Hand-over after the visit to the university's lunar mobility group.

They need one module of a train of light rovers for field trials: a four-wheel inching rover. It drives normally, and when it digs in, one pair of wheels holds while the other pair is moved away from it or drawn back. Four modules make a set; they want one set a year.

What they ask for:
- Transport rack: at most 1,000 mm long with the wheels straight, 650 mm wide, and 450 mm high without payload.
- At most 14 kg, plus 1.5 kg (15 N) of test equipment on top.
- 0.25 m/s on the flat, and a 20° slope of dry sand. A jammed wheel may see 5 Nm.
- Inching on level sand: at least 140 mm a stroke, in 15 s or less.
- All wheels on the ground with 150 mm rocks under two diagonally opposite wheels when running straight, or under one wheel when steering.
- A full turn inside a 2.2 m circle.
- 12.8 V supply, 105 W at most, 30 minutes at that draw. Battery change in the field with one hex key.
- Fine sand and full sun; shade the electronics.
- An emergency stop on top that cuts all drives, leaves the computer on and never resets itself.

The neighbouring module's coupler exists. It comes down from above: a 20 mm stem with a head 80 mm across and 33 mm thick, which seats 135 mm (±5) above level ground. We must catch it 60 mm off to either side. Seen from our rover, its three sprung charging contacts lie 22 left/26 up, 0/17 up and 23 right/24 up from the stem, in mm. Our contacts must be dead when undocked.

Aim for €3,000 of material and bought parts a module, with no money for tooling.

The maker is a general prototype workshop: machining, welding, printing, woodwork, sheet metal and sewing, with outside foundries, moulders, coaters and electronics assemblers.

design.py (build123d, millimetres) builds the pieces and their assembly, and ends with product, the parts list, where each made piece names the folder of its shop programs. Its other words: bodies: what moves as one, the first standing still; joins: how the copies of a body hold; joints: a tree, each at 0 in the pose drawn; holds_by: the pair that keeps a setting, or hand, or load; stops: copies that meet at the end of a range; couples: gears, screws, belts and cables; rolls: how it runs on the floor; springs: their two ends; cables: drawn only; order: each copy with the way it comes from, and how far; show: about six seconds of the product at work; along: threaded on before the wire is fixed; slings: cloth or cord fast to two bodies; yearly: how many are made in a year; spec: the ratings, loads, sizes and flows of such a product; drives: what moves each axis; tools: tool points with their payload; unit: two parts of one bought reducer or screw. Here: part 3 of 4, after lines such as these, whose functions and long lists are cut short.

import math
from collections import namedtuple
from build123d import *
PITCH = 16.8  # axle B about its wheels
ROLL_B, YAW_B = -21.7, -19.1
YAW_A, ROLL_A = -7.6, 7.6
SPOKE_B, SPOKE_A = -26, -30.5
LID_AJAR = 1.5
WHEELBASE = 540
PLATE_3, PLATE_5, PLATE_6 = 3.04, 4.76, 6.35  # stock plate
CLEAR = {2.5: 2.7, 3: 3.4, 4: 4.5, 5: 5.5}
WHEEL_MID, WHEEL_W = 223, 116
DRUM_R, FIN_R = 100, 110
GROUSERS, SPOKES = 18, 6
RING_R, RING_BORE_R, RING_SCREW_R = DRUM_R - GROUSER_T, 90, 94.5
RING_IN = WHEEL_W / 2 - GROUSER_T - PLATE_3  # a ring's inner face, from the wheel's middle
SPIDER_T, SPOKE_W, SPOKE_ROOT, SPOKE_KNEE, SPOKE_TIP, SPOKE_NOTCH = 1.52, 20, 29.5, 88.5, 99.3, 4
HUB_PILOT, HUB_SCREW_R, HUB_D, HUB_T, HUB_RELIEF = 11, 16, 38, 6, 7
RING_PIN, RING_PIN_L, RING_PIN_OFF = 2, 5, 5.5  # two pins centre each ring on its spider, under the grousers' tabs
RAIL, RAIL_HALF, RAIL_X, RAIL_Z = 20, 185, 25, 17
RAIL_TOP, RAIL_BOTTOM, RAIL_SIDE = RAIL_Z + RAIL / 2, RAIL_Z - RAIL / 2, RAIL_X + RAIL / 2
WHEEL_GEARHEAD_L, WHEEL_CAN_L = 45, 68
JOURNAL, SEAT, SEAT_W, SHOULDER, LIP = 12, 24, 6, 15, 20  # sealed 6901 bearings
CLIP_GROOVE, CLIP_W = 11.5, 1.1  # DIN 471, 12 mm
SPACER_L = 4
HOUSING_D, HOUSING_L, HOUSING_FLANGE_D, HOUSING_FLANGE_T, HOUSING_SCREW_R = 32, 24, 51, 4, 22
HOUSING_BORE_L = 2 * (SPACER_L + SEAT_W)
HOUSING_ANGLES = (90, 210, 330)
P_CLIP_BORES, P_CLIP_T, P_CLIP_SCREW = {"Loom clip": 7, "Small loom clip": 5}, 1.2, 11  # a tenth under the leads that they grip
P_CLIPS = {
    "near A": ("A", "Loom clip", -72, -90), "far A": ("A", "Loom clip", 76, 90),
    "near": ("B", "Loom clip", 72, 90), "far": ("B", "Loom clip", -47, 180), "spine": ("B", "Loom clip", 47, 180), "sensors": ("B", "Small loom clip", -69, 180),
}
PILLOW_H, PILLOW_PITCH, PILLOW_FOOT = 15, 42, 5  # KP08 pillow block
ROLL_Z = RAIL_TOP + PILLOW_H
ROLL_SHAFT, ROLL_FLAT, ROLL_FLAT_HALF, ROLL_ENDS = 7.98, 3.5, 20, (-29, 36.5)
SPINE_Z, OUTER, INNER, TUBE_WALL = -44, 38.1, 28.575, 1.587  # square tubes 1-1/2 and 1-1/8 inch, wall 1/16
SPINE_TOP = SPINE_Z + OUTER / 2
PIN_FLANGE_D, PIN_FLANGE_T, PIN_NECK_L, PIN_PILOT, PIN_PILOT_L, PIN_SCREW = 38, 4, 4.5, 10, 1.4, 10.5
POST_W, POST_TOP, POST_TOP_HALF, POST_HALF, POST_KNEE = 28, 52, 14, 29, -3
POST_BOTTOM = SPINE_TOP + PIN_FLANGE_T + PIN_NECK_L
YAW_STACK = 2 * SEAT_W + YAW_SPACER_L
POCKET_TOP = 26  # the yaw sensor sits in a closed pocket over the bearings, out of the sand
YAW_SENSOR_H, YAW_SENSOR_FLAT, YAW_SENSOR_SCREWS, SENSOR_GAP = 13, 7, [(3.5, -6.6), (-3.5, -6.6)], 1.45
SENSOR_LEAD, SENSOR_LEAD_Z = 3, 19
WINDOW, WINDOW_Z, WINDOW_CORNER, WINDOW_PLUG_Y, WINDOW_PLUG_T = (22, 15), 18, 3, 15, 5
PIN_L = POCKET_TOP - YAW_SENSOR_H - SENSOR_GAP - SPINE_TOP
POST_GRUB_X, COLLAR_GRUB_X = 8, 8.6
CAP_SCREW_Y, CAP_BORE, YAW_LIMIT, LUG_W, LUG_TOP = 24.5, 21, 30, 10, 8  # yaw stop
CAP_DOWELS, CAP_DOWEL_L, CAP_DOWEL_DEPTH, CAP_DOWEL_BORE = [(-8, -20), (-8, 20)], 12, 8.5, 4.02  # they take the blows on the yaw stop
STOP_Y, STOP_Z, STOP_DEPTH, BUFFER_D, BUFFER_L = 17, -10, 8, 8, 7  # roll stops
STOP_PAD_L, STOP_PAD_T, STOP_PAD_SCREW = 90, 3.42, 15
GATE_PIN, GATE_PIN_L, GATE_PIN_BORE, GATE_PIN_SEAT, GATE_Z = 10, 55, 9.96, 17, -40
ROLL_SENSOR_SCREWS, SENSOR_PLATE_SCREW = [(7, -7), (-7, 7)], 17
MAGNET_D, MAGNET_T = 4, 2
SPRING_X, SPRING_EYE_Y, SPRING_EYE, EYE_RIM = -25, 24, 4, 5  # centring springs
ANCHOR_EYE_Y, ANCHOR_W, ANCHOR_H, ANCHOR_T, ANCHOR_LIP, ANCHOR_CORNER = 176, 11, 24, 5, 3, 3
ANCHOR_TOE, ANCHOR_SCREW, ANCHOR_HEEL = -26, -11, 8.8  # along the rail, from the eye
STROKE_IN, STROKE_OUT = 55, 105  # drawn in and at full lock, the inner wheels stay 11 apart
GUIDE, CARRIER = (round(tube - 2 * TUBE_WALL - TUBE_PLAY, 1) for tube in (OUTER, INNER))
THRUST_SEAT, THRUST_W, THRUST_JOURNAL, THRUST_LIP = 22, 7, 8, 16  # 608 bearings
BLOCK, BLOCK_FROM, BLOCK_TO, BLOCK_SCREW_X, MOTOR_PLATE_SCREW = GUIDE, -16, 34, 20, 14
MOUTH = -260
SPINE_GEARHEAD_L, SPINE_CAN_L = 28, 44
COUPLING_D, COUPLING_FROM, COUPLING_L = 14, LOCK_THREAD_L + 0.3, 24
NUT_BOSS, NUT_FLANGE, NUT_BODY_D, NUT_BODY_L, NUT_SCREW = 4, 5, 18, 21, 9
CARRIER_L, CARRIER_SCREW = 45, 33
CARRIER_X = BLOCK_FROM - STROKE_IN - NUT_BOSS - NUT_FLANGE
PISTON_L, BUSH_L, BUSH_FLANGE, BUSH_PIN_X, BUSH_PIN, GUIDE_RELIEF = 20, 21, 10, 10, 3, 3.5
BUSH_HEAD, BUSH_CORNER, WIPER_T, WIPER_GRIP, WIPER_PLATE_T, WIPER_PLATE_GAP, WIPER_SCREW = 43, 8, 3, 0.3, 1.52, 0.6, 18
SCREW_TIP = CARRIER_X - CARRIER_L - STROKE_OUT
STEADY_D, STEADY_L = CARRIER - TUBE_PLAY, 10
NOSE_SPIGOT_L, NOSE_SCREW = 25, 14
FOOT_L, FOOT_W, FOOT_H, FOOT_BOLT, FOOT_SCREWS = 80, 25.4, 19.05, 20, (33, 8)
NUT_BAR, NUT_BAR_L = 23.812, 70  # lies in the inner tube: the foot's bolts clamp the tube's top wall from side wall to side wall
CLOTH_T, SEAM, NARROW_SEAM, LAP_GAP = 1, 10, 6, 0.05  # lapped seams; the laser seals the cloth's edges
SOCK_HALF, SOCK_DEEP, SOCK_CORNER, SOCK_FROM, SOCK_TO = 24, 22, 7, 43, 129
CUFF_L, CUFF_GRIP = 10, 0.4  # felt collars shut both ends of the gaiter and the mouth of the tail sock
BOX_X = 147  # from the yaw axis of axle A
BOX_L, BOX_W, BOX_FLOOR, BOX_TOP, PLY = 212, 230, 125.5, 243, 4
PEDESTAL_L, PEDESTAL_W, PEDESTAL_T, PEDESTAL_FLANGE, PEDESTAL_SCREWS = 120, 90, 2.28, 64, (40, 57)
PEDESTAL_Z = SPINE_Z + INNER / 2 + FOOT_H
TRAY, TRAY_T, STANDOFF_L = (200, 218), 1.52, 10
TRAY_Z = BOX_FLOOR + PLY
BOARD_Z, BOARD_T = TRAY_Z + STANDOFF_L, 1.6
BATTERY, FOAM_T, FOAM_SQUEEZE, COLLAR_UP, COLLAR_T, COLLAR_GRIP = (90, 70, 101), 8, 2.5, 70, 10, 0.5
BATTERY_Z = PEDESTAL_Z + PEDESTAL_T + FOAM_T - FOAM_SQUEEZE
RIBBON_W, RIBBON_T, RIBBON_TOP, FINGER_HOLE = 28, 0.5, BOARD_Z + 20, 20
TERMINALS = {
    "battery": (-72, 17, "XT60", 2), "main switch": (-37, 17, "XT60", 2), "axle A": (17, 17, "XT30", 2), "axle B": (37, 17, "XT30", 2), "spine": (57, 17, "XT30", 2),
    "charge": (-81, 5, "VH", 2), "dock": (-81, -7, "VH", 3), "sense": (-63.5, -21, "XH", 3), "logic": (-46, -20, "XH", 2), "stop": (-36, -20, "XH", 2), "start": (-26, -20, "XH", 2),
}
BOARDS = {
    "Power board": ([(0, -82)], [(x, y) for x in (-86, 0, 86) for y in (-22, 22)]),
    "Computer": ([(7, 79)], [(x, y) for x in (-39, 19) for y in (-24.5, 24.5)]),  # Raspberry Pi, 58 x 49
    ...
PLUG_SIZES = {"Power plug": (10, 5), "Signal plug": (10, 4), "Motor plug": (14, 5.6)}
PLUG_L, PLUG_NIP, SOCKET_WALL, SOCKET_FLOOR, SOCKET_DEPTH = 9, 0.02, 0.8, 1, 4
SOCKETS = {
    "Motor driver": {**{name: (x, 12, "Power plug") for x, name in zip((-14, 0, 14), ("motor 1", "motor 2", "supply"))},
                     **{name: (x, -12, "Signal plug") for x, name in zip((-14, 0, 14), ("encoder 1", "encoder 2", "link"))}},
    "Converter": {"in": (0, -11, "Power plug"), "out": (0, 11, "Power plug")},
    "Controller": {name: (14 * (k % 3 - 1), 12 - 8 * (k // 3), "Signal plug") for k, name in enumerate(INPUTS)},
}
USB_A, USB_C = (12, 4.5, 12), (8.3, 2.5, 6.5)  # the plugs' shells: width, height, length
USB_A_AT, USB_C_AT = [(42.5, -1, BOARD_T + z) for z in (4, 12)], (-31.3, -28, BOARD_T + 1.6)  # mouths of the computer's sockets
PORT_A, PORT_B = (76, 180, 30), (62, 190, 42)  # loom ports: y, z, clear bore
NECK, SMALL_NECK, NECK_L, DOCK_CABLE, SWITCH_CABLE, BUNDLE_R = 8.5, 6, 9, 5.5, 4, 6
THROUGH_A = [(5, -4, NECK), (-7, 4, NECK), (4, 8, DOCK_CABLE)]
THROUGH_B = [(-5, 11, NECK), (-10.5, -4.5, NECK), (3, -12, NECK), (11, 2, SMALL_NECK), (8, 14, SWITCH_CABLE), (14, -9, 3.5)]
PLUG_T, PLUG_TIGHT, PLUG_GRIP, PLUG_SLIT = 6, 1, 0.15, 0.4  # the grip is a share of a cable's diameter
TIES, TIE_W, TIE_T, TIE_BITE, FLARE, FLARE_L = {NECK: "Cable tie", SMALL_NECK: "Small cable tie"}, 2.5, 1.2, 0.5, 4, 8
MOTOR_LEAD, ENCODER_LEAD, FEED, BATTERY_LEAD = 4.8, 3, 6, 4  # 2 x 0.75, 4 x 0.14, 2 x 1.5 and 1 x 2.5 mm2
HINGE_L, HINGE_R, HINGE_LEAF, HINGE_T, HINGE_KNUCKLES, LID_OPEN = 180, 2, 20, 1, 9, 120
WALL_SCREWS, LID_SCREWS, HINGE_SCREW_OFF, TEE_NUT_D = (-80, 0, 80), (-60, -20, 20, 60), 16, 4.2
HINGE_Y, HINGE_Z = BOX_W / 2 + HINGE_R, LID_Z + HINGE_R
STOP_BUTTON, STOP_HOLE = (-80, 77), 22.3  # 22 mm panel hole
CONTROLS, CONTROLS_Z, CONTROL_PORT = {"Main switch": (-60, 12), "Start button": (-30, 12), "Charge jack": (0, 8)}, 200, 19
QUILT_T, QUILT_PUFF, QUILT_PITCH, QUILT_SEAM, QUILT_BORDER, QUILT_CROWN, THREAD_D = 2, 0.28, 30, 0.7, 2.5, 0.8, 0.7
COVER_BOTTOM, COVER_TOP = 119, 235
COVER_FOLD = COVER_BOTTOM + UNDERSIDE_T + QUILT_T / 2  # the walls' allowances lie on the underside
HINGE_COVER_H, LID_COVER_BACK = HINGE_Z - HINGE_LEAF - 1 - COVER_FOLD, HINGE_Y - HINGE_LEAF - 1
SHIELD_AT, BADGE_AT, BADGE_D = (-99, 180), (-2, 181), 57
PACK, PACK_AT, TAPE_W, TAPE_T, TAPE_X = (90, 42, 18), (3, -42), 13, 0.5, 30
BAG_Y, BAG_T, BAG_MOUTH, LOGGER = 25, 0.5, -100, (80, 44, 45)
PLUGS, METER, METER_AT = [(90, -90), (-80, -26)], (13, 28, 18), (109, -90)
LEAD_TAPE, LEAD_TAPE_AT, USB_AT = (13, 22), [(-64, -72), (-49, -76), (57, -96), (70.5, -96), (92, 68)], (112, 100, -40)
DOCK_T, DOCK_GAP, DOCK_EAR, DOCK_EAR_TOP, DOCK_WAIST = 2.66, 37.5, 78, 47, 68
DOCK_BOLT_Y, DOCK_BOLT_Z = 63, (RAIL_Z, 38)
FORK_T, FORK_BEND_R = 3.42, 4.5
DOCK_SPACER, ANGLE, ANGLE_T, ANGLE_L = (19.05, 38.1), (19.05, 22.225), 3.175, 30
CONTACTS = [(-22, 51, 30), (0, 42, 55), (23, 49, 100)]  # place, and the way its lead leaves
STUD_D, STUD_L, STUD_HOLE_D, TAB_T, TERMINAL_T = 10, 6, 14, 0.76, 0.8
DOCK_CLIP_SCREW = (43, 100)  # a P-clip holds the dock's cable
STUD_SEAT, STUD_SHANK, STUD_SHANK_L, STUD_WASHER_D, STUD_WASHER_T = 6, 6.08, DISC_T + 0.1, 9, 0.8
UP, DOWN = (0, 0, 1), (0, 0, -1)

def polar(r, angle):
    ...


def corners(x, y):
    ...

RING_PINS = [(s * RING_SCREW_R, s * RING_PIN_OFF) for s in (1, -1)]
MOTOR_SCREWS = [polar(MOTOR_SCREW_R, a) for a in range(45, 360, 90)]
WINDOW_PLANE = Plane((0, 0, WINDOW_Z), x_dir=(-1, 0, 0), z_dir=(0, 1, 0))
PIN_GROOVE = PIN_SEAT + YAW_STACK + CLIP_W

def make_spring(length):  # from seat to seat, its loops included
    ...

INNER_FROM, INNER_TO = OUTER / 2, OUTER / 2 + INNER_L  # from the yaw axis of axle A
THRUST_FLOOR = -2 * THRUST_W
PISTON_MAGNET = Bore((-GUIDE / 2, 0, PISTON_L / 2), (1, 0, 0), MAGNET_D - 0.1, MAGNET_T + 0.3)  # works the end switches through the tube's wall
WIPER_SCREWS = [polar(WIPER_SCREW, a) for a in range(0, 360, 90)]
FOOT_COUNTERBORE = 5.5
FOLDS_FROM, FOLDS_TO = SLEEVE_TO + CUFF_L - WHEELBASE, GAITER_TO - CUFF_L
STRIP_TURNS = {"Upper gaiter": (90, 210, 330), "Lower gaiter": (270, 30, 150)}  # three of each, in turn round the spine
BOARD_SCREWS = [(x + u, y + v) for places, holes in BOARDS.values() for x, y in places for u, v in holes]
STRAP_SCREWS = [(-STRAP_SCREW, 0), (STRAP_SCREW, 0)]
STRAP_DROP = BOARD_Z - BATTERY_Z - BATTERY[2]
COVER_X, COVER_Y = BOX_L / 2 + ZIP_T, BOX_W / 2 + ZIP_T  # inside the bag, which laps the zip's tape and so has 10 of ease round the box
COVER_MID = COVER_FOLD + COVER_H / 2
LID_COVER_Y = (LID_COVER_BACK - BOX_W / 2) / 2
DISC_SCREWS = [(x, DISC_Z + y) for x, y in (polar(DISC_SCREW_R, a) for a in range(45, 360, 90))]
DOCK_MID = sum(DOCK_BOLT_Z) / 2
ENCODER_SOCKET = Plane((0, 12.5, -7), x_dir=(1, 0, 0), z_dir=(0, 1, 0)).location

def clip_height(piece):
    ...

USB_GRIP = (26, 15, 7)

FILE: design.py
def make_usb_plug():  # USB type A
    with BuildPart() as plug:
        Box(*USB_GRIP, align=(Align.MIN, Align.CENTER, Align.MIN))
        fillet(plug.edges(), 1.5)
        with Locations((USB_GRIP[0], 0, USB_GRIP[2] / 2)):
            Box(USB_A[2], *USB_A[:2], align=(Align.MIN, Align.CENTER, Align.CENTER))
    return plug.part


def make_usb_c_plug():  # USB type C, angled upward; the origin lies in its socket's mouth
    with BuildPart() as plug:
        with Locations((0, 0, -3)):
            Box(12, 10, 16, align=(Align.CENTER, Align.MAX, Align.MIN))
        fillet(plug.edges(), 1)
        Box(USB_C[0], USB_C[2], USB_C[1], align=(Align.CENTER, Align.MIN, Align.CENTER))
    return plug.part


def tie_outline(r, leads, out):
    """Round a radius r, and round the leads that lie against it: diameter, and angle from the tie's head."""
    with BuildSketch() as outline:
        Circle(r + out)
        for d, turn in leads:
            off, angle = r + d / 2, math.degrees(math.acos((r - d / 2) / (r + d / 2)))
            (x, y), (u, v) = polar(r + out, angle), polar(d / 2 + out, angle)
            Polygon((x, -y), (u + off, -v), (u + off, v), (x, y), align=None, rotation=turn)
            with Locations(polar(off, turn)):
                Circle(d / 2 + out)
    return outline.sketch


def make_cable_tie(bore, leads=()):
    with BuildPart() as tie:
        with BuildSketch():
            add(tie_outline(bore / 2, leads, TIE_T))
            with Locations((bore / 2 + TIE_T + 1, 0)):
                Rectangle(3.6, 4)
            add(tie_outline(bore / 2, leads, 0), mode=Mode.SUBTRACT)
        extrude(amount=TIE_W / 2, both=True)
    return tie.part


def make_ring_lug():
    with BuildPart() as lug:
        with BuildSketch():
            Circle(3.3)
            Rectangle(7, 3, align=(Align.MIN, Align.CENTER))
            Circle(CLEAR[3] / 2, mode=Mode.SUBTRACT)
        extrude(amount=TERMINAL_T)
        with BuildSketch(Plane.YZ.offset(5)):
            with Locations((0, 1.65)):
                Circle(1.6)
        extrude(amount=8)
    return lug.part




def about_roll(angle):
    return Pos(0, 0, ROLL_Z) * Rot(angle, 0, 0) * Pos(0, 0, -ROLL_Z)


def frame(origin, z, x=None):
    return Plane(origin, x_dir=x, z_dir=z).location


def spot(where, point=(0, 0, 0)):
    return [round(v, 3) for v in (where * Pos(*point)).position]


def heading(where, way):
    return [round(v, 5) for v in ((where * Pos(*way)).position - where.position).normalized()]


TURNED_ROUND = Rot(0, 0, 180)
STANCE = Pos(0, 0, FIN_R - 0.25) * Rot(0, PITCH, 0)
SPINE_B = STANCE * about_roll(ROLL_B) * Rot(0, 0, YAW_B)
SPINE_A = SPINE_B * Pos(-WHEELBASE, 0, 0)
POSTS = {"A": SPINE_A * Rot(0, 0, YAW_A), "B": STANCE * about_roll(ROLL_B) * TURNED_ROUND}
AXLES = {"A": POSTS["A"] * about_roll(ROLL_A), "B": STANCE * TURNED_ROUND}
TUBE_A, TUBE_B = SPINE_A * Pos(0, 0, SPINE_Z), SPINE_B * Pos(0, 0, SPINE_Z)
BOX = SPINE_A * Pos(BOX_X, 0, 0)
LID_PIN = BOX * Pos(0, HINGE_Y, HINGE_Z)
LID = LID_PIN * Rot(-LID_AJAR, 0, 0) * Pos(0, -HINGE_Y, -HINGE_R)
USB = LID * Pos(*USB_AT[:2], QUILT_T) * Rot(0, 0, USB_AT[2])
ALONG_X = frame((0, 0, 0), (1, 0, 0), (0, 1, 0))
FLIPPED = Rot(180, 0, 0)
SIDES = {("A", "near"): -1, ("A", "far"): 1, ("B", "near"): 1, ("B", "far"): -1}
X, Y, BACK_X, BACK_Y = (1, 0, 0), (0, 1, 0), (-1, 0, 0), (0, -1, 0)

# ================================================================ copies, and the order in which they go together

# Screws in metal threads get medium threadlocker.
COPIES, BODIES, JOINS, ORDER = {}, {"axle B": []}, [], []
DRIVES, WHEEL_JOINTS, PIVOTS, STOPS, SPRINGS, GAITER, SPRING_LENGTHS, ENCODERS = [], [], [], [], [], [], {}, {}


def copy_of(piece, body, place):
    COPIES.setdefault(piece, []).append(place)
    name = f"{piece}-{len(COPIES[piece])}"
    BODIES.setdefault(body, []).append(name)
    return name


def put(steps, body, piece, places, way=UP, travel=30, joined=(), how=None):
    """Copies that come in from way, seen in their own coordinates; joined: what they are joined to, and how."""
    names, ways = [], {}
    for place in places if isinstance(places, list) else [places]:
        names.append(copy_of(piece, body, place))
        ways.setdefault(tuple(heading(place, way)), []).append(names[-1])
        JOINS.extend([names[-1], other, how] for other in joined)
    for towards, copies in ways.items():
        steps.append({"put": copies, "from": list(towards), "travel": travel} if steps else {"put": copies})
    return names if isinstance(places, list) else names[0]


def put_unit(steps, parts, way=UP, travel=30):
    """The fixed and the moving part of a bought unit: (piece, body, place) each."""
    names = [copy_of(*part) for part in parts]
    steps.append({"put": names, "from": heading(parts[0][2], way), "travel": travel} if steps else {"put": names})
    return names


def put_bearing(steps, size, still, turning, place, way, travel):
    return put_unit(steps, [(f"Bearing {size} outer ring", still, place), (f"Bearing {size} inner ring", turning, place)], way, travel)


def put_group(steps, name, group, where, way, travel):
    steps.append({"group": name, "steps": group})
    steps.append({"put": ["@" + name], "from": heading(where, way), "travel": travel})


def spread(where, points, z=0):
    return [where * Pos(*p, z) for p in points]


def put_t_nuts(steps, body, axle, seats):
    """T-nuts slide in from the nearer end of their rail; seats: (x, y, z, the way the slot opens)."""
    for x, y, z, way in sorted(seats, key=lambda seat: abs(seat[1])):
        place = axle * frame((x, y, z), way, Vector(Y).cross(Vector(way)))
        put(steps, body, "T-nut", place, (0, math.copysign(1, y), 0), RAIL_HALF + 10 - abs(y))


# ---------------------------------------------------------------- spine

OUT, IN, ROTOR = "outer spine", "inner spine", "lead screw"
SCREW_AXIS = TUBE_B * ALONG_X
CARRIER_FACE = SCREW_AXIS * Pos(0, 0, CARRIER_X)


def put_gearmotor(steps, kind, still, turning, plate, face, shaft):
    """A gearmotor with its encoder, on the plate that carries it."""
    put(steps, still, plate, face)
    turn = Rot(0, 0, 45 * (kind == "Spine"))
    motor = put_unit(steps, [(f"{kind} motor", still, face * turn), (f"{kind} motor shaft", turning, shaft)], DOWN)
    put(steps, still, "Sunk screw M3x10", spread(face * turn, MOTOR_SCREWS, PLATE_5))
    length = WHEEL_GEARHEAD_L + WHEEL_CAN_L if kind == "Wheel" else SPINE_GEARHEAD_L + SPINE_CAN_L
    back = face * Pos(0, 0, -length)
    ENCODERS[turning] = put(steps, still, "Encoder", back, DOWN, 10, motor[:1], "press"), back * ENCODER_SOCKET  # sold on its motor
    return motor


def put_motor_plug(still, turning):
    encoder, socket = ENCODERS[turning]
    put(ORDER, still, "Motor plug", socket, UP, 8, [encoder], "press")


def side_screws(tube, x, across):
    return [tube * frame((x, s * across / 2, 0), (0, s, 0)) for s in (1, -1)]


def lay_spine():
    put_unit(ORDER, [("Lead screw", ROTOR, SCREW_AXIS), ("Lead nut", IN, CARRIER_FACE)])
    ring = put(ORDER, IN, "Piston ring", CARRIER_FACE * FLIPPED, UP, 180)
    put(ORDER, IN, "Magnet", CARRIER_FACE * FLIPPED * frame((PISTON_MAGNET.depth - GUIDE / 2, 0, PISTON_L / 2), BACK_X), UP, 10, [ring], "press")  # the outer tube keeps it in
    put(ORDER, IN, "Nut carrier", TUBE_B * Pos(CARRIER_X, 0, 0), BACK_X, 180)
    put(ORDER, IN, "Cap screw M3x12", spread(CARRIER_FACE, corners(NUT_SCREW, NUT_SCREW), NUT_FLANGE), UP, 14)
    put(ORDER, ROTOR, "Steady", SCREW_AXIS * Pos(0, 0, SCREW_TIP - STEADY_L), DOWN)
    put(ORDER, ROTOR, "Cap screw M5x20", SCREW_AXIS * Pos(0, 0, SCREW_TIP - STEADY_L) * FLIPPED)
    inner = put(ORDER, IN, "Inner tube", TUBE_A, BACK_X, 180)
    put(ORDER, IN, "Button screw M4x6", side_screws(TUBE_B, CARRIER_X - CARRIER_SCREW, INNER))
    block = []
    put(block, OUT, "Thrust block", TUBE_B)
    for z in (THRUST_FLOOR, -THRUST_W):
        put_bearing(block, 608, OUT, ROTOR, SCREW_AXIS * Pos(0, 0, z), UP, 55)
    put_group(ORDER, "thrust bearing", block, TUBE_B, X, 40)
    put(ORDER, ROTOR, "Lock nut M8", SCREW_AXIS, UP, 40)
    put(ORDER, ROTOR, "Coupling", SCREW_AXIS * Pos(0, 0, COUPLING_FROM), UP, 40)
    put(ORDER, OUT, "Thrust sleeve", SCREW_AXIS, UP, 40)
    outer = put(ORDER, OUT, "Outer tube", TUBE_B, BACK_X, 600)
    put(ORDER, OUT, "Button screw M4x6", side_screws(TUBE_B, BLOCK_SCREW_X, OUTER))
    drive, face = [], SCREW_AXIS * Pos(0, 0, BLOCK_TO + PLATE_5) * Rot(0, 180, 0)
    motor = put_gearmotor(drive, "Spine", OUT, ROTOR, "Motor plate", face, face * TURNED_ROUND)
    put_group(ORDER, "spine motor", drive, TUBE_B, X, 25)
    put(ORDER, OUT, "Cap screw M3x12", spread(SCREW_AXIS, corners(MOTOR_PLATE_SCREW, MOTOR_PLATE_SCREW), BLOCK_TO + PLATE_5), UP, 14)
    put(ORDER, OUT, "Tail collar", SCREW_AXIS * Pos(0, 0, SOCK_FROM), UP, 90, motor[:1], "glue")
    put_motor_plug(OUT, ROTOR)
    DRIVES.append({"joint": "slide", "by": motor, "rated": 280, "peak": 500, "speed": 15})  # 344 N at the nut, less the guides' friction
    piston = CARRIER_X - PISTON_L / 2
    put(ORDER, OUT, "End switch", [TUBE_B * frame((piston + x, -OUTER / 2, 0), BACK_Y, X) for x in (STROKE_IN - 3, 3 - STROKE_OUT)], UP, 10, [outer], "glue")
    put(ORDER, OUT, "Rear collar", SCREW_AXIS * Pos(0, 0, FOLDS_TO), DOWN, 500, [outer], "glue")
    put(ORDER, OUT, "Mouth bush", SCREW_AXIS * Pos(0, 0, MOUTH), DOWN, 300)
    put(ORDER, OUT, "Grooved pin", side_screws(TUBE_B, MOUTH + BUSH_PIN_X, OUTER), UP, 10, [outer], "press")
    mouth = SCREW_AXIS * Pos(0, 0, MOUTH - BUSH_FLANGE) * FLIPPED
    keeper = mouth * Pos(0, 0, WIPER_T - WIPER_GRIP)
    put(ORDER, OUT, "Wiper", mouth, UP, 270)
    put(ORDER, OUT, "Wiper plate", keeper, UP, 270)
    put(ORDER, OUT, "Button screw M2.5x10", spread(keeper, WIPER_SCREWS, WIPER_PLATE_T), UP, 12)
    foot = BOX * Pos(0, 0, SPINE_Z + INNER / 2)
    bolts = [(-FOOT_BOLT, 0), (FOOT_BOLT, 0)]
    put(ORDER, IN, "Nut bar", foot * Pos(0, 0, -TUBE_WALL), BACK_X, BOX_X + NUT_BAR_L / 2)
    put(ORDER, IN, "Front collar", SCREW_AXIS * Pos(0, 0, FOLDS_FROM - CUFF_L), DOWN, 200, [inner], "glue")
    sleeve = copy_of("Front sleeve", IN, TUBE_A)
    ORDER.append({"put": [sleeve], "from": heading(TUBE_A, BACK_X), "travel": 220})
    put(ORDER, IN, "Pedestal foot", foot)
    put(ORDER, IN, "Cap screw M5x25", spread(foot, bolts, FOOT_H - FOOT_COUNTERBORE))
    nose = []
    block = put(nose, IN, "Nose block", TUBE_A)
    put(nose, IN, "Gate pin", TUBE_A * frame((GATE_PIN_SEAT - OUTER / 2, 0, GATE_Z - SPINE_Z), BACK_X), UP, 20, [block], "press")
    put_group(ORDER, "nose", nose, TUBE_A, BACK_X, 30)
    put(ORDER, IN, "Button screw M4x8", side_screws(TUBE_A, INNER_FROM + NOSE_SCREW, INNER), UP, 10)
    STOPS.append({"joint": "slide", "at": -STROKE_IN, "between": ["Lead nut-1", "Thrust block-1"]})
    STOPS.append({"joint": "slide", "at": STROKE_OUT, "between": ["Nut carrier-1", "Steady-1"]})


def lay_sleeve():
    put(ORDER, IN, "Nose sock", TUBE_A, DOWN, 45, ["Front sleeve-1"], "sew")
    pad = put(ORDER, OUT, "Sock pad", TUBE_B * Pos(0, 0, -SOCK_DEEP), DOWN, 10, ["Outer tube-1"], "glue")
    tail = put(ORDER, OUT, "Tail sock", SCREW_AXIS, UP, 95, ["Tail collar-1"], "sew")
    put(ORDER, OUT, "Saddle sock", TUBE_B * Pos(0, 0, -SOCK_DEEP - CLOTH_T), DOWN, 45, [tail, pad, "Rear collar-1"], "sew")
    for piece, turns in STRIP_TURNS.items():
        GAITER.extend(put(ORDER, OUT, piece, [SCREW_AXIS * Rot(0, 0, turn) for turn in turns], X, 45, ["Rear collar-1", "Front collar-1"], "sew"))


# ---------------------------------------------------------------- pivots and axles


def roll_limit(pad):
    """The roll at which a buffer meets the rail, or the pad under it."""
    arm = math.hypot(STOP_Y, ROLL_Z - STOP_Z)
    return math.degrees(math.acos((ROLL_Z + BUFFER_D / 2 - RAIL_BOTTOM + pad) / arm) - math.asin(STOP_Y / arm))


BUFFERS, YAW_STOPS = {}, {}


def lay_post(end, spine, where):
    """Cap, bearings and circlip go on the pin in the open; the post then comes down over them, its dowels into the cap."""
    body, post = f"post {end}", POSTS[end]
    pin, seat, foot = [], where * Pos(0, 0, SPINE_TOP), post * Pos(0, 0, POST_BOTTOM)
    stub = put(pin, spine, "Yaw pin", seat)
    put(pin, spine, "Angle magnet", seat * Pos(0, 0, PIN_L - MAGNET_T), UP, 10, [stub], "glue")
    put_group(ORDER, f"yaw pin {end}", pin, where, UP, 10)
    put(ORDER, spine, "Sunk screw M3x12", spread(seat, corners(PIN_SCREW, PIN_SCREW), PIN_FLANGE_T), UP, 14)
    cap = put(ORDER, body, "Post cap", foot * Pos(0, 0, -PLATE_3), UP, 35)
    put_bearing(ORDER, 6901, body, spine, foot, UP, 32)
    put(ORDER, spine, "Inner spacer", foot * Pos(0, 0, SEAT_W), UP, 26)
    put(ORDER, body, "Yaw spacer", foot * Pos(0, 0, SEAT_W), UP, 26)
    put_bearing(ORDER, 6901, body, spine, foot * Pos(0, 0, YAW_STACK - SEAT_W), UP, 12)
    put(ORDER, spine, "Circlip", seat * Pos(0, 0, PIN_GROOVE - CLIP_W), UP, 10, [stub], "snap")
    steps = []
    block = put(steps, body, "Post", post)
    sensor = copy_of("Yaw sensor", body, post * Pos(0, 0, POCKET_TOP))
    drop = POCKET_TOP - YAW_SENSOR_H / 2 - WINDOW_Z
    steps.append({"put": [sensor], "path": [[drop * v for v in heading(post, DOWN)], [(POST_HALF + LIP) * v for v in heading(post, Y)]]})
    put(steps, body, "Cap screw M3x30", spread(post, YAW_SENSOR_SCREWS, POST_TOP), UP, 32)
    put(steps, body, "Window plug", post * WINDOW_PLANE.offset(WINDOW_PLUG_Y).location, UP, 15, [block], "press")
    put(steps, body, "Dowel 4x12", spread(foot, CAP_DOWELS, CAP_DOWEL_DEPTH - CAP_DOWEL_L), DOWN, 12, [block], "press")
    for y in (-STOP_Y, STOP_Y):
        place = post * frame((POST_W / 2 - STOP_DEPTH, y, STOP_Z), X)
        peg = put(steps, body, "Dowel 4x16", place, UP, 12, [block], "press")
        BUFFERS[end, y > 0] = put(steps, body, "Buffer", place * Pos(0, 0, STOP_DEPTH + 1), UP, 10, [peg], "press")
    put_group(ORDER, f"post {end} with its sensor", steps, post, UP, 35)
    put(ORDER, body, "Sunk screw M3x12", spread(foot * FLIPPED, [(0, -CAP_SCREW_Y), (0, CAP_SCREW_Y)], PLATE_3), UP, 14)
    YAW_STOPS[end] = [stub, cap]


def drive_frame(end, side):
    s = SIDES[end, side]
    return AXLES[end] * frame((0, s * RAIL_HALF, 0), (0, s, 0), (-s, 0, 0))


def wheel_turn(end, side):
    spoke = {"A": SPOKE_A, "B": SPOKE_B}[end]
    return Rot(0, 0, 90 - spoke if side == "near" else 90 + spoke)


def lay_drive(steps, end, side):
    body, wheel, face = f"axle {end}", f"wheel {end} {side}", drive_frame(end, side)
    plate, turn = face * Pos(0, 0, PLATE_5), wheel_turn(end, side)
    drive, unit = [], []
    motor = put_gearmotor(drive, "Wheel", body, wheel, "End plate", face, face * turn)
    put(drive, wheel, "Key", face * turn, X, 5, motor[1:], "press")
    put(drive, body, "Pilot ring", plate)
    housing = put(unit, body, "Bearing housing", plate)
    put(unit, body, "Felt ring", plate * Pos(0, 0, HOUSING_L), UP, 10, [housing], "glue")
    put_bearing(unit, 6901, body, wheel, plate * Pos(0, 0, HOUSING_BORE_L - SEAT_W), DOWN, 25)
    put(unit, body, "Bearing spacer", plate * Pos(0, 0, SPACER_L + SEAT_W), DOWN)
    put_bearing(unit, 6901, body, wheel, plate * Pos(0, 0, SPACER_L), DOWN, 15)
    hub = put(unit, wheel, "Hub", plate * turn)
    put(unit, wheel, "Circlip", plate * turn * Pos(0, 0, SPACER_L - 1), DOWN, 10, [hub], "snap")
    put_group(drive, f"hub {end} {side}", unit, face, UP, 28)
    put(drive, body, "Cap screw M3x8", spread(plate, [polar(HOUSING_SCREW_R, a) for a in HOUSING_ANGLES], HOUSING_FLANGE_T), UP, 45)
    put_group(steps, f"drive {end} {side}", drive, face, UP, 135)
    DRIVES.append({"joint": wheel, "by": motor, "rated": 2.4, "peak": 5, "speed": 156})
    WHEEL_JOINTS.append({"name": wheel, "type": "hinge", "on": body, "moves": wheel, "at": spot(plate, (0, 0, HOUSING_L / 2)), "axis": heading(face, (0, 0, 1 if side == "far" else -1))})
    return [plate * Pos(x, RAIL_Z, 0) for x in (-RAIL_X, RAIL_X)]


RAILS = {}


def clip_place(name):
    """On its axle; the loop lies inboard of the screw, or over the gap between the rails."""
    _, _, y, way = P_CLIPS[name]
    return Pos(RAIL_X, y, RAIL_TOP) * Rot(0, 0, 180 * (y < 0) if way == 180 else -90) * Pos(0, -P_CLIP_SCREW, 0)


def lay_axle(end):
    body, axle, post = f"axle {end}", AXLES[end], POSTS[end]
    feet = (-PILLOW_PITCH / 2, PILLOW_PITCH / 2)
    seats = {x: [(x, y, RAIL_TOP, UP) for y in feet] for x in (RAIL_X, -RAIL_X)}
    clips = [(piece, y, axle * clip_place(name)) for name, (on, piece, y, _) in P_CLIPS.items() if on == end]
    seats[RAIL_X] += [(RAIL_X, y, RAIL_TOP, UP) for _, y, _ in clips]
    seats[RAIL_X] += [(RAIL_SIDE, s * SENSOR_PLATE_SCREW, RAIL_Z, X) for s in (-1, 1)]
    if end == "A":
        seats[RAIL_X] += [(RAIL_X, s * STOP_PAD_SCREW, RAIL_BOTTOM, DOWN) for s in (-1, 1)]
        seats[-RAIL_X] += [seat for s in (-1, 1) for seat in ((-RAIL_X, s * (ANCHOR_EYE_Y + ANCHOR_SCREW), RAIL_BOTTOM, DOWN), (-RAIL_X, s * DOCK_BOLT_Y, RAIL_TOP, UP), (-RAIL_SIDE, s * DOCK_BOLT_Y, RAIL_Z, BACK_X))]
    steps, second = [], []
    for x, group in ((RAIL_X, steps), (-RAIL_X, second)):
        RAILS[end, x] = put(group, body, "Rail", axle * frame((x, 0, RAIL_Z), Y, X))
        put_t_nuts(group, body, axle, seats[x])
    rail_screws = lay_drive(steps, end, "near")
    put_group(steps, f"outer rail {end}", second, axle, UP, 30)
    rail_screws += lay_drive(steps, end, "far")
    put(steps, body, "Cap screw M5x16", rail_screws, UP, 18)
    inserts = [post * Pos(x, 0, ROLL_Z) * Rot(0, 0, 180 * (x > 0)) for x in (RAIL_X, -RAIL_X)]
    for x, insert in zip((RAIL_X, -RAIL_X), inserts):
        put_unit(steps, [("Pillow block", body, axle * Pos(x, 0, ROLL_Z)), ("Pillow insert", f"post {end}", insert)])
        put(steps, body, "Cap screw M4x10", spread(axle, [(x, y) for y in feet], RAIL_TOP + PILLOW_FOOT))
    if end == "A":
        pad = axle * Pos(RAIL_X, 0, RAIL_BOTTOM - STOP_PAD_T)
        put(steps, body, "Stop pad", pad, DOWN)
        put(steps, body, "Sunk screw M4x8", spread(pad * FLIPPED, [(0, -STOP_PAD_SCREW), (0, STOP_PAD_SCREW)]))
        anchors = [axle * frame((-RAIL_X, s * ANCHOR_EYE_Y, RAIL_BOTTOM), (-s, 0, 0), (0, s, 0)) for s in (-1, 1)]
        put(steps, body, "Spring anchor", anchors, Y)
        put(steps, body, "Button screw M4x10", [anchor * frame((ANCHOR_SCREW, ANCHOR_T, 0), Y) for anchor in anchors])
    for piece, _, clip in clips:
        put(steps, body, piece, clip)
        put(steps, body, "Cap screw M4x8", clip * Pos(0, P_CLIP_SCREW, 2 * P_CLIP_T))
    put_group(ORDER, f"axle {end} frame", steps, post, UP, 70)
    shaft, axis = [], post * Pos(0, 0, ROLL_Z) * ALONG_X
    rod = put(shaft, f"post {end}", "Roll shaft", axis)
    put(shaft, f"post {end}", "Angle magnet", axis * Pos(0, 0, ROLL_ENDS[1] - MAGNET_T), UP, 10, [rod], "glue")
    put_group(ORDER, f"roll shaft {end}", shaft, post, BACK_X, 75)
    put(ORDER, f"post {end}", "Set screw M4x6", spread(post, [(-POST_GRUB_X, 0), (POST_GRUB_X, 0)], ROLL_Z + ROLL_FLAT + 6), UP, 10)
    put(ORDER, f"post {end}", "Set screw M3x3", [insert * Pos(COLLAR_GRUB_X, 0, ROLL_FLAT + 3) for insert in inserts], UP, 10)
    sensor, plate = [], axle * Pos(RAIL_SIDE, 0, 0) * ALONG_X
    put(sensor, body, "Sensor plate", plate)
    put(sensor, body, "Roll sensor", plate * Pos(0, ROLL_Z, PLATE_3))
    put(sensor, body, "Sunk screw M3x6", [plate * Pos(x, ROLL_Z + y, 0) * FLIPPED for x, y in ROLL_SENSOR_SCREWS])
    put_group(ORDER, f"roll sensor {end}", sensor, axle, X, 10)
    put(ORDER, body, "Cap screw M4x8", spread(plate, [(s * SENSOR_PLATE_SCREW, RAIL_Z) for s in (-1, 1)], PLATE_3), UP, 10)
    for side in ("near", "far"):
        put_motor_plug(body, f"wheel {end} {side}")


def lay_pivots():
    for end, spine, yaw, roll, pad in (("B", OUT, YAW_B, ROLL_B, 0), ("A", IN, YAW_A, ROLL_A, STOP_PAD_T)):
        post, limit, sense = POSTS[end], roll_limit(pad), 1 if end == "A" else -1
        chain = [f"axle {end}", f"post {end}", spine][::-sense]
        rolls, yaws = (chain[1:], chain[:2]) if end == "A" else (chain[:2], chain[1:])
        rolling, yawing = [round(s * limit - roll, 2) for s in (-1, 1)], [round(s * YAW_LIMIT - yaw, 2) for s in (-1, 1)]
        PIVOTS.append({"name": f"roll {end}", "type": "hinge", "on": rolls[0], "moves": rolls[1], "at": spot(post, (0, 0, ROLL_Z)), "axis": heading(post, (sense, 0, 0)), "range": rolling, "holds_by": "load", "lifted": True})
        PIVOTS.append({"name": f"yaw {end}", "type": "hinge", "on": yaws[0], "moves": yaws[1], "at": spot(post), "axis": heading(post, UP), "range": yawing, "holds_by": "load", "lifted": True})
        if end == "A":  # the gate gives each its whole range only with the other centred
            PIVOTS[-2]["after"], PIVOTS[-1]["after"] = {"yaw A": -yaw}, {"roll A": -roll}
        STOPS.extend({"joint": f"yaw {end}", "at": at, "between": YAW_STOPS[end]} for at in yawing)
        STOPS.extend({"joint": f"roll {end}", "at": at, "between": [BUFFERS[end, at < 0], "Stop pad-1" if pad else RAILS[end, RAIL_X]]} for at in rolling)
    for side, s in (("near", -1), ("far", 1)):
        eye = Vector(spot(POSTS["A"], (SPRING_X, s * (SPRING_EYE_Y + SPRING_EYE / 2), POST_BOTTOM - PLATE_3 / 2)))
        hook = Vector(spot(AXLES["A"], (-RAIL_X, s * (ANCHOR_EYE_Y - SPRING_EYE / 2), RAIL_BOTTOM - ANCHOR_H + ANCHOR_LIP / 2)))
        SPRING_LENGTHS[side] = round((hook - eye).length, 1)
        spring = put(ORDER, "axle A", f"Roll spring {side}", frame(eye, hook - eye, heading(frame(eye, hook - eye), X)), X)
        ORDER[-1]["from"] = heading(AXLES["A"], BACK_X)
        SPRINGS.append({"copy": spring, "from": ["post A", list(eye)], "to": ["axle A", list(hook)]})


# ---------------------------------------------------------------- wheels


def lay_wheel(end, side):
    """The hub is the jig: both halves are screwed to it, and each grouser is screwed on before the next."""
    body = f"wheel {end} {side}"
    wheel = drive_frame(end, side) * Pos(0, 0, WHEEL_MID - RAIL_HALF) * wheel_turn(end, side)
    around, per_spoke = [Rot(0, 0, k * 360 / GROUSERS) for k in range(GROUSERS)], GROUSERS // SPOKES
    faces = {"inner": wheel * FLIPPED, "outer": wheel}
    for name, face in faces.items():
        half = []
        spider = put(half, body, "Spider", face)
        put(half, body, "Clinch nut M3", [face * turn * Pos(RING_SCREW_R, 0, RING_IN - SPIDER_T) * FLIPPED for turn in around[::per_spoke]], UP, 4, [spider], "press")
        ring = put(half, body, "Rim ring", face * Pos(0, 0, RING_IN), UP, 10)
        put(half, body, "Spring pin", spread(face, RING_PINS, RING_IN + PLATE_3 - RING_PIN_L), UP, 8, [ring, spider], "press")
        put_group(ORDER, f"{name} half {end} {side}", half, wheel, UP, 80)
    put(ORDER, body, "Cap screw M3x8", spread(wheel, [polar(HUB_SCREW_R, a) for a in (60, 180, 300)], SPIDER_T), UP, 10)
    put(ORDER, body, "Tread skin", wheel * Rot(0, 0, 20) * Rot(0, 90, 0), BACK_X, WHEEL_W + 5)
    for k, turn in enumerate(around):
        put(ORDER, body, "Grouser", wheel * turn * frame((DRUM_R, 0, 0), X, UP), UP, 12)
        put(ORDER, body, "Cap screw M3x5" if k % per_spoke else "Cap screw M3x8", [wheel * turn * flip * Pos(RING_SCREW_R, 0, WHEEL_W / 2) for flip in (Pos(), FLIPPED)], UP, 10)


# ---------------------------------------------------------------- dock

DOCK = AXLES["A"] * Pos(-RAIL_SIDE - PLATE_6, 0, 0) * ALONG_X  # z = 0 on the back of the dock plate
LUGS = [DOCK * Pos(x, y, STUD_SHANK_L + STUD_WASHER_T + TAB_T * (k == 0)) * Rot(0, 0, turn) for k, (x, y, turn) in enumerate(CONTACTS)]
DOCK_CLIP = DOCK * Pos(*DOCK_CLIP_SCREW, 0) * Rot(0, 0, -90) * Pos(0, -P_CLIP_SCREW, 0)


def lay_dock():
    body, steps, front = "axle A", [], DOCK * Pos(0, 0, -DOCK_T) * Rot(0, 180, 0)
    ears, (lower, upper) = [(-DOCK_BOLT_Y, 0), (DOCK_BOLT_Y, 0)], DOCK_BOLT_Z
    disc, studs = put(steps, body, "Contact disc", DOCK), [c[:2] for c in CONTACTS]
    put(steps, body, "Contact stud", [place * FLIPPED for place in spread(DOCK, studs)], UP, 10, [disc], "press")
    put(steps, body, "Stud washer", spread(DOCK, studs, STUD_SHANK_L))
    put(steps, body, "Contact tab", DOCK * Pos(*studs[0], STUD_SHANK_L + STUD_WASHER_T))
    put(steps, body, "Ring lug", LUGS)
    put(steps, body, "Button screw M3x8", [lug * Pos(0, 0, TERMINAL_T) for lug in LUGS])
    put(steps, body, "Dock plate", DOCK * Pos(0, 0, -DOCK_T), DOWN)
    put(steps, body, "Button screw M2.5x8", spread(front, DISC_SCREWS))
    put(steps, body, "Small loom clip", DOCK_CLIP)
    put(steps, body, "Button screw M4x6", DOCK_CLIP * Pos(0, P_CLIP_SCREW, 2 * P_CLIP_T))
    put(steps, body, "Dock spacer", spread(front * Pos(0, DOCK_MID, 0), ears))
    put(steps, body, "Dock shim", spread(DOCK, ears))
    put(steps, body, "Dock bracket", [AXLES["A"] * Pos(-RAIL_SIDE, y, RAIL_TOP) * Rot(90, 0, 0) for y, _ in ears], X)
    put(steps, body, "Button screw M4x20", spread(DOCK * Pos(0, upper, 0), ears, PLATE_6 + ANGLE_T))
    put(steps, body, "Dock fork", front * Pos(0, 0, DOCK_GAP))
    put(steps, body, "Button screw M4x10", spread(front * Pos(0, upper, 0), ears, DOCK_GAP + FORK_T))
    put_group(ORDER, "dock", steps, AXLES["A"], BACK_X, 40)
    put(ORDER, body, "Cap screw M4x55", spread(front * Pos(0, lower, 0), ears, DOCK_GAP + FORK_T), UP, 58)
    put(ORDER, body, "Cap screw M4x8", spread(AXLES["A"], [(-RAIL_X, y) for y, _ in ears], RAIL_TOP + ANGLE_T))


# ---------------------------------------------------------------- box


def wall_frame(way, off, z):
    """On a wall of the box that looks along way: x to the right as seen from outside, y up, z outward."""
    return BOX * frame(Vector(way) * off + Vector(0, 0, z), way, Vector(UP).cross(Vector(way)))


COMPUTER = BOX * Pos(*BOARDS["Computer"][0][0], BOARD_Z)

USB_PLUGS = [COMPUTER * Pos(*at) * TURNED_ROUND * Pos(-USB_GRIP[0], 0, -USB_GRIP[2] / 2) for at in USB_A_AT]
CONTROL_AT = {name: wall_frame(Y, BOX_W / 2, CONTROLS_Z) * Pos(x, 0, 0) for name, (x, _) in CONTROLS.items()}


def lay_plugs(boards):
    for piece, sockets in SOCKETS.items():
        for k, (board, place) in enumerate(zip(boards[piece], spread(BOX, BOARDS[piece][0], BOARD_Z + BOARD_T + SOCKET_FLOOR))):
            for plug in PLUG_SIZES:  # the spine's driver has its second channel spare
                used = [(x, y) for name, (x, y, kind) in sockets.items() if kind == plug and not (k == 2 and name.endswith("2"))]
                put(ORDER, IN, plug, spread(place, used), UP, 8, [board], "press")
    for place in USB_PLUGS:
        usb = copy_of("USB plug", IN, place)
        ORDER.append({"put": [usb], "path": [[14 * v for v in heading(BOX, X)], [120 * v for v in heading(BOX, UP)]]})
        JOINS.append([usb, *boards["Computer"], "press"])
    put(ORDER, IN, "USB-C plug", COMPUTER * Pos(*USB_C_AT), BACK_Y, 8, boards["Computer"], "press")


def lay_controls():
    switch, button, jack = CONTROL_AT.values()
    put(ORDER, IN, "Main switch", switch, DOWN, 26)
    put(ORDER, IN, "Panel nut M12", switch, UP, 22)
    put(ORDER, IN, "Start button", button, UP, 20)
    put(ORDER, IN, "Panel nut M12", button * Pos(0, 0, -PLY) * FLIPPED, UP, 16)
    put(ORDER, IN, "Charge jack", jack, UP, 15)
    put(ORDER, IN, "Panel nut M8", jack * Pos(0, 0, -PLY) * FLIPPED, UP, 12)


def lay_box():
    for turn in (0, 180):
        group, half = [], BOX * Rot(0, 0, turn)
        side = put(group, IN, "Pedestal half", half)
        put(group, IN, "Clinch nut M4", [half * Pos(s * PEDESTAL_SCREWS[0], PEDESTAL_SCREWS[1], BOX_FLOOR - PEDESTAL_T) * FLIPPED for s in (-1, 1)], UP, 5, [side], "press")
        put_group(ORDER, f"pedestal half {turn // 180 + 1}", group, half, UP, 20)
    put(ORDER, IN, "Button screw M4x10", spread(BOX, corners(*FOOT_SCREWS), PEDESTAL_Z + PEDESTAL_T), UP, 12)
    put(ORDER, IN, "Battery pad", BOX * Pos(0, 0, PEDESTAL_Z + PEDESTAL_T), UP, 140)
    collar = put(ORDER, IN, "Battery collar", BOX * Pos(0, 0, BATTERY_Z + COLLAR_UP), UP, 70, ["Pedestal half-1", "Pedestal half-2"], "glue")
    put(ORDER, IN, "Battery ribbon", BOX * Pos(0, 0, BATTERY_Z - RIBBON_T), UP, 140, [collar], "glue")
    steps, mid = [], (BOX_FLOOR + BOX_TOP) / 2
    floor = put(steps, IN, "Box floor", BOX * Pos(0, 0, BOX_FLOOR))
    sides = [put(steps, IN, piece, wall_frame(way, BOX_W / 2 - PLY, mid), UP, 20, [floor], "glue") for piece, way in (("Box side", BACK_Y), ("Box hinge side", Y))]
    screws = spread(wall_frame(Y, BOX_W / 2, HINGE_Z - HINGE_SCREW_OFF), [(x, 0) for x in WALL_SCREWS], HINGE_T)
    put(steps, IN, "Tee nut", [place * Pos(0, 0, -HINGE_T - PLY) * FLIPPED for place in screws], UP, 8, sides[1:], "press")
    for end, way, (y, z, _) in (("A", BACK_X, PORT_A), ("B", X, PORT_B)):
        wall = put(steps, IN, f"Box end {end}", wall_frame(way, BOX_L / 2 - PLY, mid), UP, 20, [floor, *sides], "glue")
        port = wall_frame(way, BOX_L / 2 - PLY, z) * Pos(y * way[0], 0, 0)
        grommet = put(steps, IN, f"Grommet {end}", port, UP, 10, [wall], "snap")
        put(steps, IN, f"Port plug {end}", port * Pos(0, 0, (PLY - PLUG_T) / 2), DOWN, 10, [grommet], "press")  # goes in with the looms lying in it
    lid = []
    leaf_screws = [(x, HINGE_Y - HINGE_SCREW_OFF) for x in LID_SCREWS]
    board = put(lid, "lid", "Lid", LID * Pos(0, 0, -PLY))
    put(lid, "lid", "Tee nut", [place * FLIPPED for place in spread(LID, leaf_screws, -PLY)], UP, 8, [board], "press")
    put_unit(lid, [("Hinge lid leaf", "lid", LID * Pos(0, HINGE_Y, HINGE_R)), ("Hinge wall leaf", IN, LID_PIN)], Y)
    put(lid, "lid", "Button screw M3x6", spread(LID, leaf_screws, HINGE_T))
    cover = put(lid, "lid", "Lid cover", LID * Pos(0, LID_COVER_Y, 0), UP, 20, ["Lid-1"], "glue")
    put(lid, "lid", "Stop button", LID * Pos(*STOP_BUTTON, 0), UP, 45)
    put(lid, "lid", "Stop button nut", LID * Pos(*STOP_BUTTON, -PLY) * FLIPPED, UP, 45)
    put(lid, "lid", "Zip upper half", LID * Pos(0, 0, -PLY), BACK_Y, 220, [cover], "sew")
    top = LID * Pos(0, 0, QUILT_T)
    put(lid, "lid", "Logic pack", top * Pos(*PACK_AT, 0))
    put(lid, "lid", "Pack tape", spread(top * Pos(*PACK_AT, 0), [(-TAPE_X, 0), (TAPE_X, 0)]), UP, 25, [cover, "Logic pack-1"], "glue")
    plugs = put(lid, "lid", "Pack plug", spread(top, PLUGS), UP, 15, [cover], "glue")
    put(lid, "lid", "Power meter", top * Pos(*METER_AT, 0), X, 15, plugs[:1], "glue")
    put(lid, "lid", "Lead tape", spread(top, LEAD_TAPE_AT), UP, 15, [cover], "glue")
    put(lid, "lid", "USB plug", USB)  # hangs on its lead
    put(lid, "lid", "Logger", top * Pos(0, BAG_Y, 0), UP, 25, [cover], "glue")
    put(lid, "lid", "Logger bag", top * Pos(0, BAG_Y, 0), UP, 70, [cover], "glue")
    put_group(ORDER, "box", steps, BOX, UP, 20)
    tray, deck = [], BOX * Pos(0, 0, TRAY_Z)
    plate = put(tray, IN, "Board tray", deck)
    put(tray, IN, "Standoff M2.5", spread(deck, BOARD_SCREWS), DOWN, 12, [plate], "press")
    put(tray, IN, "Standoff M3", spread(deck, STRAP_SCREWS), DOWN, 12, [plate], "press")
    put_group(ORDER, "tray", tray, BOX, UP, 130)
    put(ORDER, IN, "Button screw M4x10", spread(deck, corners(*PEDESTAL_SCREWS), TRAY_T), UP, 12)
    put(ORDER, IN, "Battery", BOX * Pos(0, 0, BATTERY_Z), UP, 250)
    put(ORDER, IN, "Battery strap", BOX * Pos(0, 0, BOARD_Z - STRAP_DROP), UP, 150)
    put(ORDER, IN, "Cap screw M3x8", spread(BOX, STRAP_SCREWS, BOARD_Z + TRAY_T), UP, 10)
    boards = {piece: put(ORDER, IN, piece, spread(BOX, places, BOARD_Z), UP, 20) for piece, (places, _) in BOARDS.items()}
    put(ORDER, IN, "Cap screw M2.5x8", spread(BOX, BOARD_SCREWS, BOARD_Z + BOARD_T), UP, 10)
    lay_plugs(boards)
    lay_controls()
    put_group(ORDER, "lid with its load", lid, BOX, UP, 50)
    put(ORDER, IN, "Button screw M3x6", screws)
    STOPS.append({"joint": "lid", "at": -LID_AJAR, "between": ["Lid-1", "Box side-1"]})
    STOPS.append({"joint": "lid", "at": LID_OPEN - LID_AJAR, "between": ["Hinge lid leaf-1", "Hinge wall leaf-1"]})


def lay_cover():
    low = (PEDESTAL_Z + COVER_BOTTOM - QUILT_T) / 2
    halves = ["Pedestal half-1", "Pedestal half-2"]
    zip_tape = put(ORDER, IN, "Zip lower half", BOX * Pos(0, 0, BOX_TOP), BACK_Y, 220, ["Box end A-1", "Box end B-1"], "glue")
    ends = [put(ORDER, IN, f"Cover end {end}", wall_frame(way, COVER_X, COVER_MID), UP, 15, [zip_tape], "sew") for end, way in (("A", BACK_X), ("B", X))]
    near = put(ORDER, IN, "Cover side", wall_frame(BACK_Y, COVER_Y, COVER_MID), UP, 15, [zip_tape, *ends], "sew")
    far = put(ORDER, IN, "Cover hinge side", wall_frame(Y, COVER_Y, COVER_FOLD + HINGE_COVER_H / 2), UP, 25, ends, "sew")
    floor = [put(ORDER, IN, "Cover underside", BOX * Pos(0, 0, COVER_BOTTOM) * Rot(0, 0, turn), Y, 70, [side, *ends], "sew") for turn, side in ((0, far), (180, near))]
    ends = put(ORDER, IN, "Skirt end", [wall_frame(way, PEDESTAL_L / 2, low) for way in (X, BACK_X)], UP, 15, halves, "glue")
    for way, half in zip((Y, BACK_Y), floor):
        put(ORDER, IN, "Skirt side", wall_frame(way, PEDESTAL_W / 2, low), UP, 15, [half, *ends], "sew")
    for piece, (x, z) in (("Shield patch", SHIELD_AT), ("Round patch", BADGE_AT)):
        put(ORDER, IN, piece, wall_frame(BACK_Y, COVER_Y + QUILT_T, z) * Pos(x, 0, 0), UP, 10, [near], "sew")


lay_spine()
lay_post("A", IN, SPINE_A)
lay_post("B", OUT, SPINE_B * TURNED_ROUND)
lay_sleeve()
lay_axle("A")
lay_axle("B")
lay_pivots()
lay_dock()
lay_box()
lay_cover()
for axle_end, wheel_side in SIDES:
    lay_wheel(axle_end, wheel_side)


def make_roll_spring_near():
    return make_spring(SPRING_LENGTHS["near"])


def make_roll_spring_far():
    return make_spring(SPRING_LENGTHS["far"])


def placed(piece, shape):
    return [place * shape for place in COPIES[piece]]


# ================================================================ cables

CABLES = []
BRAID, RED, BLACK, GREY, THREAD, GOLD_THREAD = "black fabric", "#b3303c plastic", "black rubber", "#b9bcc0 plastic", "#2c3452 fabric", "#a8842c fabric"


def cable(d, finish, *legs):
    """legs: (body, frame, points in that frame); a point may be followed by the cable's direction there."""
    points = [(body, Vector(spot(where, p[:3])), p[3:] and heading(where, p[3:])) for body, where, row in legs for p in row]
    steps = [b[1] - a[1] for a, b in zip(points, points[1:])]
    through = []
    for k, (body, at, way) in enumerate(points):
        smooth = sum((step / step.length**2 for step in steps[max(k - 1, 0): k + 1]), Vector()).normalized()
        through.append([body, list(at), way or [round(v, 5) for v in smooth]])
    CABLES.append({"d": d, "finish": finish, "through": through})


def on_board(name, x, y, height, k=0):
    """A point over a board, in the frame of the box."""
    u, v = BOARDS[name][0][k]
    return u + x, v + y, BOARD_Z + BOARD_T + height


def terminal(name, off=0):
    """The back of the plug on a header of the power board; that plug is not drawn."""
    x, y, series, _ = TERMINALS[name]
    return on_board("Power board", x + off, y, {"XT60": 15, "XT30": 10, "VH": 10, "XH": 7}[series])


def plug(board, socket, k=0):
    x, y, _ = SOCKETS[board][socket]
    return on_board(board, x, y, SOCKET_FLOOR + PLUG_L, k)


def jumper(d, finish, start, end, *between):
    """A lead in the box between two upright plugs."""
    cable(d, finish, (IN, BOX, [(*start, *UP), *between, (*end, *DOWN)]))


def wire_box():  # each line is a sheathed cable with all its cores, but for the single leads of battery, switch and buttons
    tabs = BATTERY_Z + BATTERY[2] + 7
    jumper(BATTERY_LEAD, BLACK, (-30, -24, tabs), terminal("battery", -3.6), (-30, -24, 160, *UP), (-53, -44, 190))
    jumper(BATTERY_LEAD, RED, (30, -24, tabs), terminal("battery", 3.6), (30, -24, 150, *UP), (2, -36, 184), (-44, -56, 184))
    switch, button, jack = CONTROL_AT.values()
    for s in (1, -1):
        x, y, _ = pole = terminal("main switch", 3.6 * s)
        cable(BATTERY_LEAD, RED, (IN, BOX, [(*pole, *UP), (x + 16, y + 26, 196), (44, 24, 200 + 8 * s)]), (IN, switch, [(0, 8 * s, -PLY - 20, *UP)]))
        cable(2, RED, (IN, BOX, [(*terminal("start", 1.25 * s), *UP), (2 * s - 18, -78, 204), (24 + 2 * s, 40, 214)]), (IN, button, [(-2 * s, 0, -18, *UP)]))
        cable(2, RED, ("lid", LID, [(STOP_BUTTON[0] + 10, STOP_BUTTON[1] + 3 * s, -30, *X), (s - 44, 88 + 2 * s, -27)]),
              (IN, BOX, [(2 * s - 18, 74, 224), (2 * s - 16, 10, 228), (2 * s - 32, -76, 214), (*terminal("stop", 1.25 * s), *DOWN)]))
    cable(4, RED, (IN, BOX, [(*terminal("charge"), *UP), (-70, -56, 204), (-10, 44, 206)]), (IN, jack, [(0, 0, -13, *UP)]))
    jumper(FEED, RED, terminal("axle A"), plug("Motor driver", "supply"), (4, -50, 182), (-44, 26, 184))
    jumper(FEED, RED, terminal("axle B"), plug("Motor driver", "supply", 1), (44, -46, 186), (78, 22, 180))
    jumper(FEED, RED, terminal("spine"), plug("Motor driver", "supply", 2), (73, -43, 178))
    jumper(3, RED, terminal("logic"), plug("Converter", "in"), (-48, -82, 188), (-84, 50, 168))
    u, v, _ = inlet = on_board("Computer", USB_C_AT[0], USB_C_AT[1] - 5, 14.6)
    jumper(3.5, BLACK, plug("Converter", "out"), inlet, (-74, 90, 166), (u - 14, v + 10, 172))
    jumper(2.5, GREY, terminal("sense"), plug("Controller", "sense"), (-68, -92, 172), (-84, -58, 172))
    for k, name in enumerate(("link A", "link B", "link spine")):
        (x, y, _), (u, v, _) = ends = plug("Controller", name), plug("Motor driver", "link", k)
        jumper(2.5, GREY, *ends, *[(x + (u - x) * t, y + (v - y) * t, 168 + 3 * k) for t in ((0.15, 0.85) if k else (0.5,))])
    cable(3.5, BLACK, (IN, USB_PLUGS[0], [(0, 0, USB_GRIP[2] / 2, *BACK_X)]),
          (IN, BOX, [(94, 76, 158), (84, 68, 171), (50, 62, 170), (-56, -30, 176), (*plug("Controller", "USB"), *DOWN)]))


def port_a(k):
    return PLY / 2 - BOX_L / 2, PORT_A[0] + THROUGH_A[k][0], PORT_A[1] + THROUGH_A[k][1], -1, 0.05, 0.35


def port_b(k, way=1, rise=-0.15):
    return BOX_L / 2 - PLY / 2, PORT_B[0] + THROUGH_B[k][0], PORT_B[1] + THROUGH_B[k][1], way, -0.05 * way, rise * way


def along(point, length):
    """So much further along a point's direction."""
    return *(Vector(point[:3]) + Vector(point[3:]).normalized() * length), *point[3:]


def to_port(start, port):
    """From an upright plug in an arch to a port."""
    x, y, z = along(port, -36)[:3]
    u, v, _ = start
    far = math.dist((u, v), (x, y)) > 70
    arch = [(u + (x - u) / 5, v + (y - v) / 5, z), (x, y - 4, z)] if far else [((u + 3 * x) / 4, (v + y) / 2, max(z - 4, 178))]
    return IN, BOX, [(*start, *UP), *arch]


TIED = []


def tie(d, body, where, point):
    TIED.append(copy_of(TIES[d], body, where * frame(point[:3], point[3:])))


def loom(d, neck, port, way, end, points, leads, sheath=BRAID, swells_at=0, bow=()):
    """Leads in one sleeve, from a port to an axle. points: on the axle; a braid is drawn down to its neck in the port and from the
    first of them, where it is tied, and flares beyond the last. leads: diameter, finish, plug in the box, and the legs beyond the sleeve.
    way hangs from the box; bow lies loose over the outer spine and follows it through the stroke."""
    axle, start, braid = (f"axle {end}", AXLES[end]), along(port, NECK_L), sheath == BRAID
    swell = [along(points[0], -NECK_L)] if braid else []
    legs = (IN, BOX, [along(port, -8), port, start, *way]), (OUT, SPINE_B, bow), (*axle, swell + points)
    cable(neck, sheath, *legs)
    if braid:
        cable(d, BRAID, (IN, BOX, [start, *way][swells_at:]), (OUT, SPINE_B, bow), (*axle, swell))
        cable((d + neck) / 2, BRAID, (*axle, [*swell, along(points[0], -NECK_L / 2)]))
        tie(neck, *axle, points[0])
        cable(d + FLARE, BRAID, (*axle, [along(points[-1], 2), along(points[-1], FLARE_L)]))
    for size, finish, plugged, *beyond in leads:
        cable(size, finish, to_port(plugged, port), *legs, *beyond)


def through_clip(name, before=5):
    """Into and out of a P-clip, on its axle."""
    _, piece, _, way = P_CLIPS[name]
    middle = *spot(clip_place(name), (0, 0, clip_height(piece))), *polar(1, way), 0
    return [along(middle, -before), along(middle, 5)]


def service_loop(name, k):
    """Through a clip along the rail, and back in a slack loop to over the motor's plug."""
    (x, y, z, _, s, _) = out = through_clip(name)[1]
    return [through_clip(name)[0], out, (x - 3, y + 14 * s, z + 13), (6 * k, y, z + 26)]


def motor_leads(driver, channel, still, turning, legs, entry=(0, PLUG_L, *DOWN)):
    """The motor's and the encoder's lead, from a driver's channel to the plug that they share."""
    y, z, *way = entry
    return [(d, finish, plug("Motor driver", f"{name} {channel}", driver), *legs(k), (still, ENCODERS[turning][1], [(x, y, z, *way)]))
            for k, (d, finish, name, x) in enumerate(((MOTOR_LEAD, BLACK, "motor", -3), (ENCODER_LEAD, RED, "encoder", 3.5)))]


def yaw_lead(end):
    """Through the plug in the post's window, to the flat of the sensor."""
    return f"post {end}", POSTS[end], [(0, POST_HALF - 3, SENSOR_LEAD_Z, *BACK_Y), (0, YAW_SENSOR_FLAT, SENSOR_LEAD_Z, *BACK_Y)]


ROLL_LEAD = RAIL_SIDE + PLATE_3 + 13, 0, ROLL_Z, *BACK_X
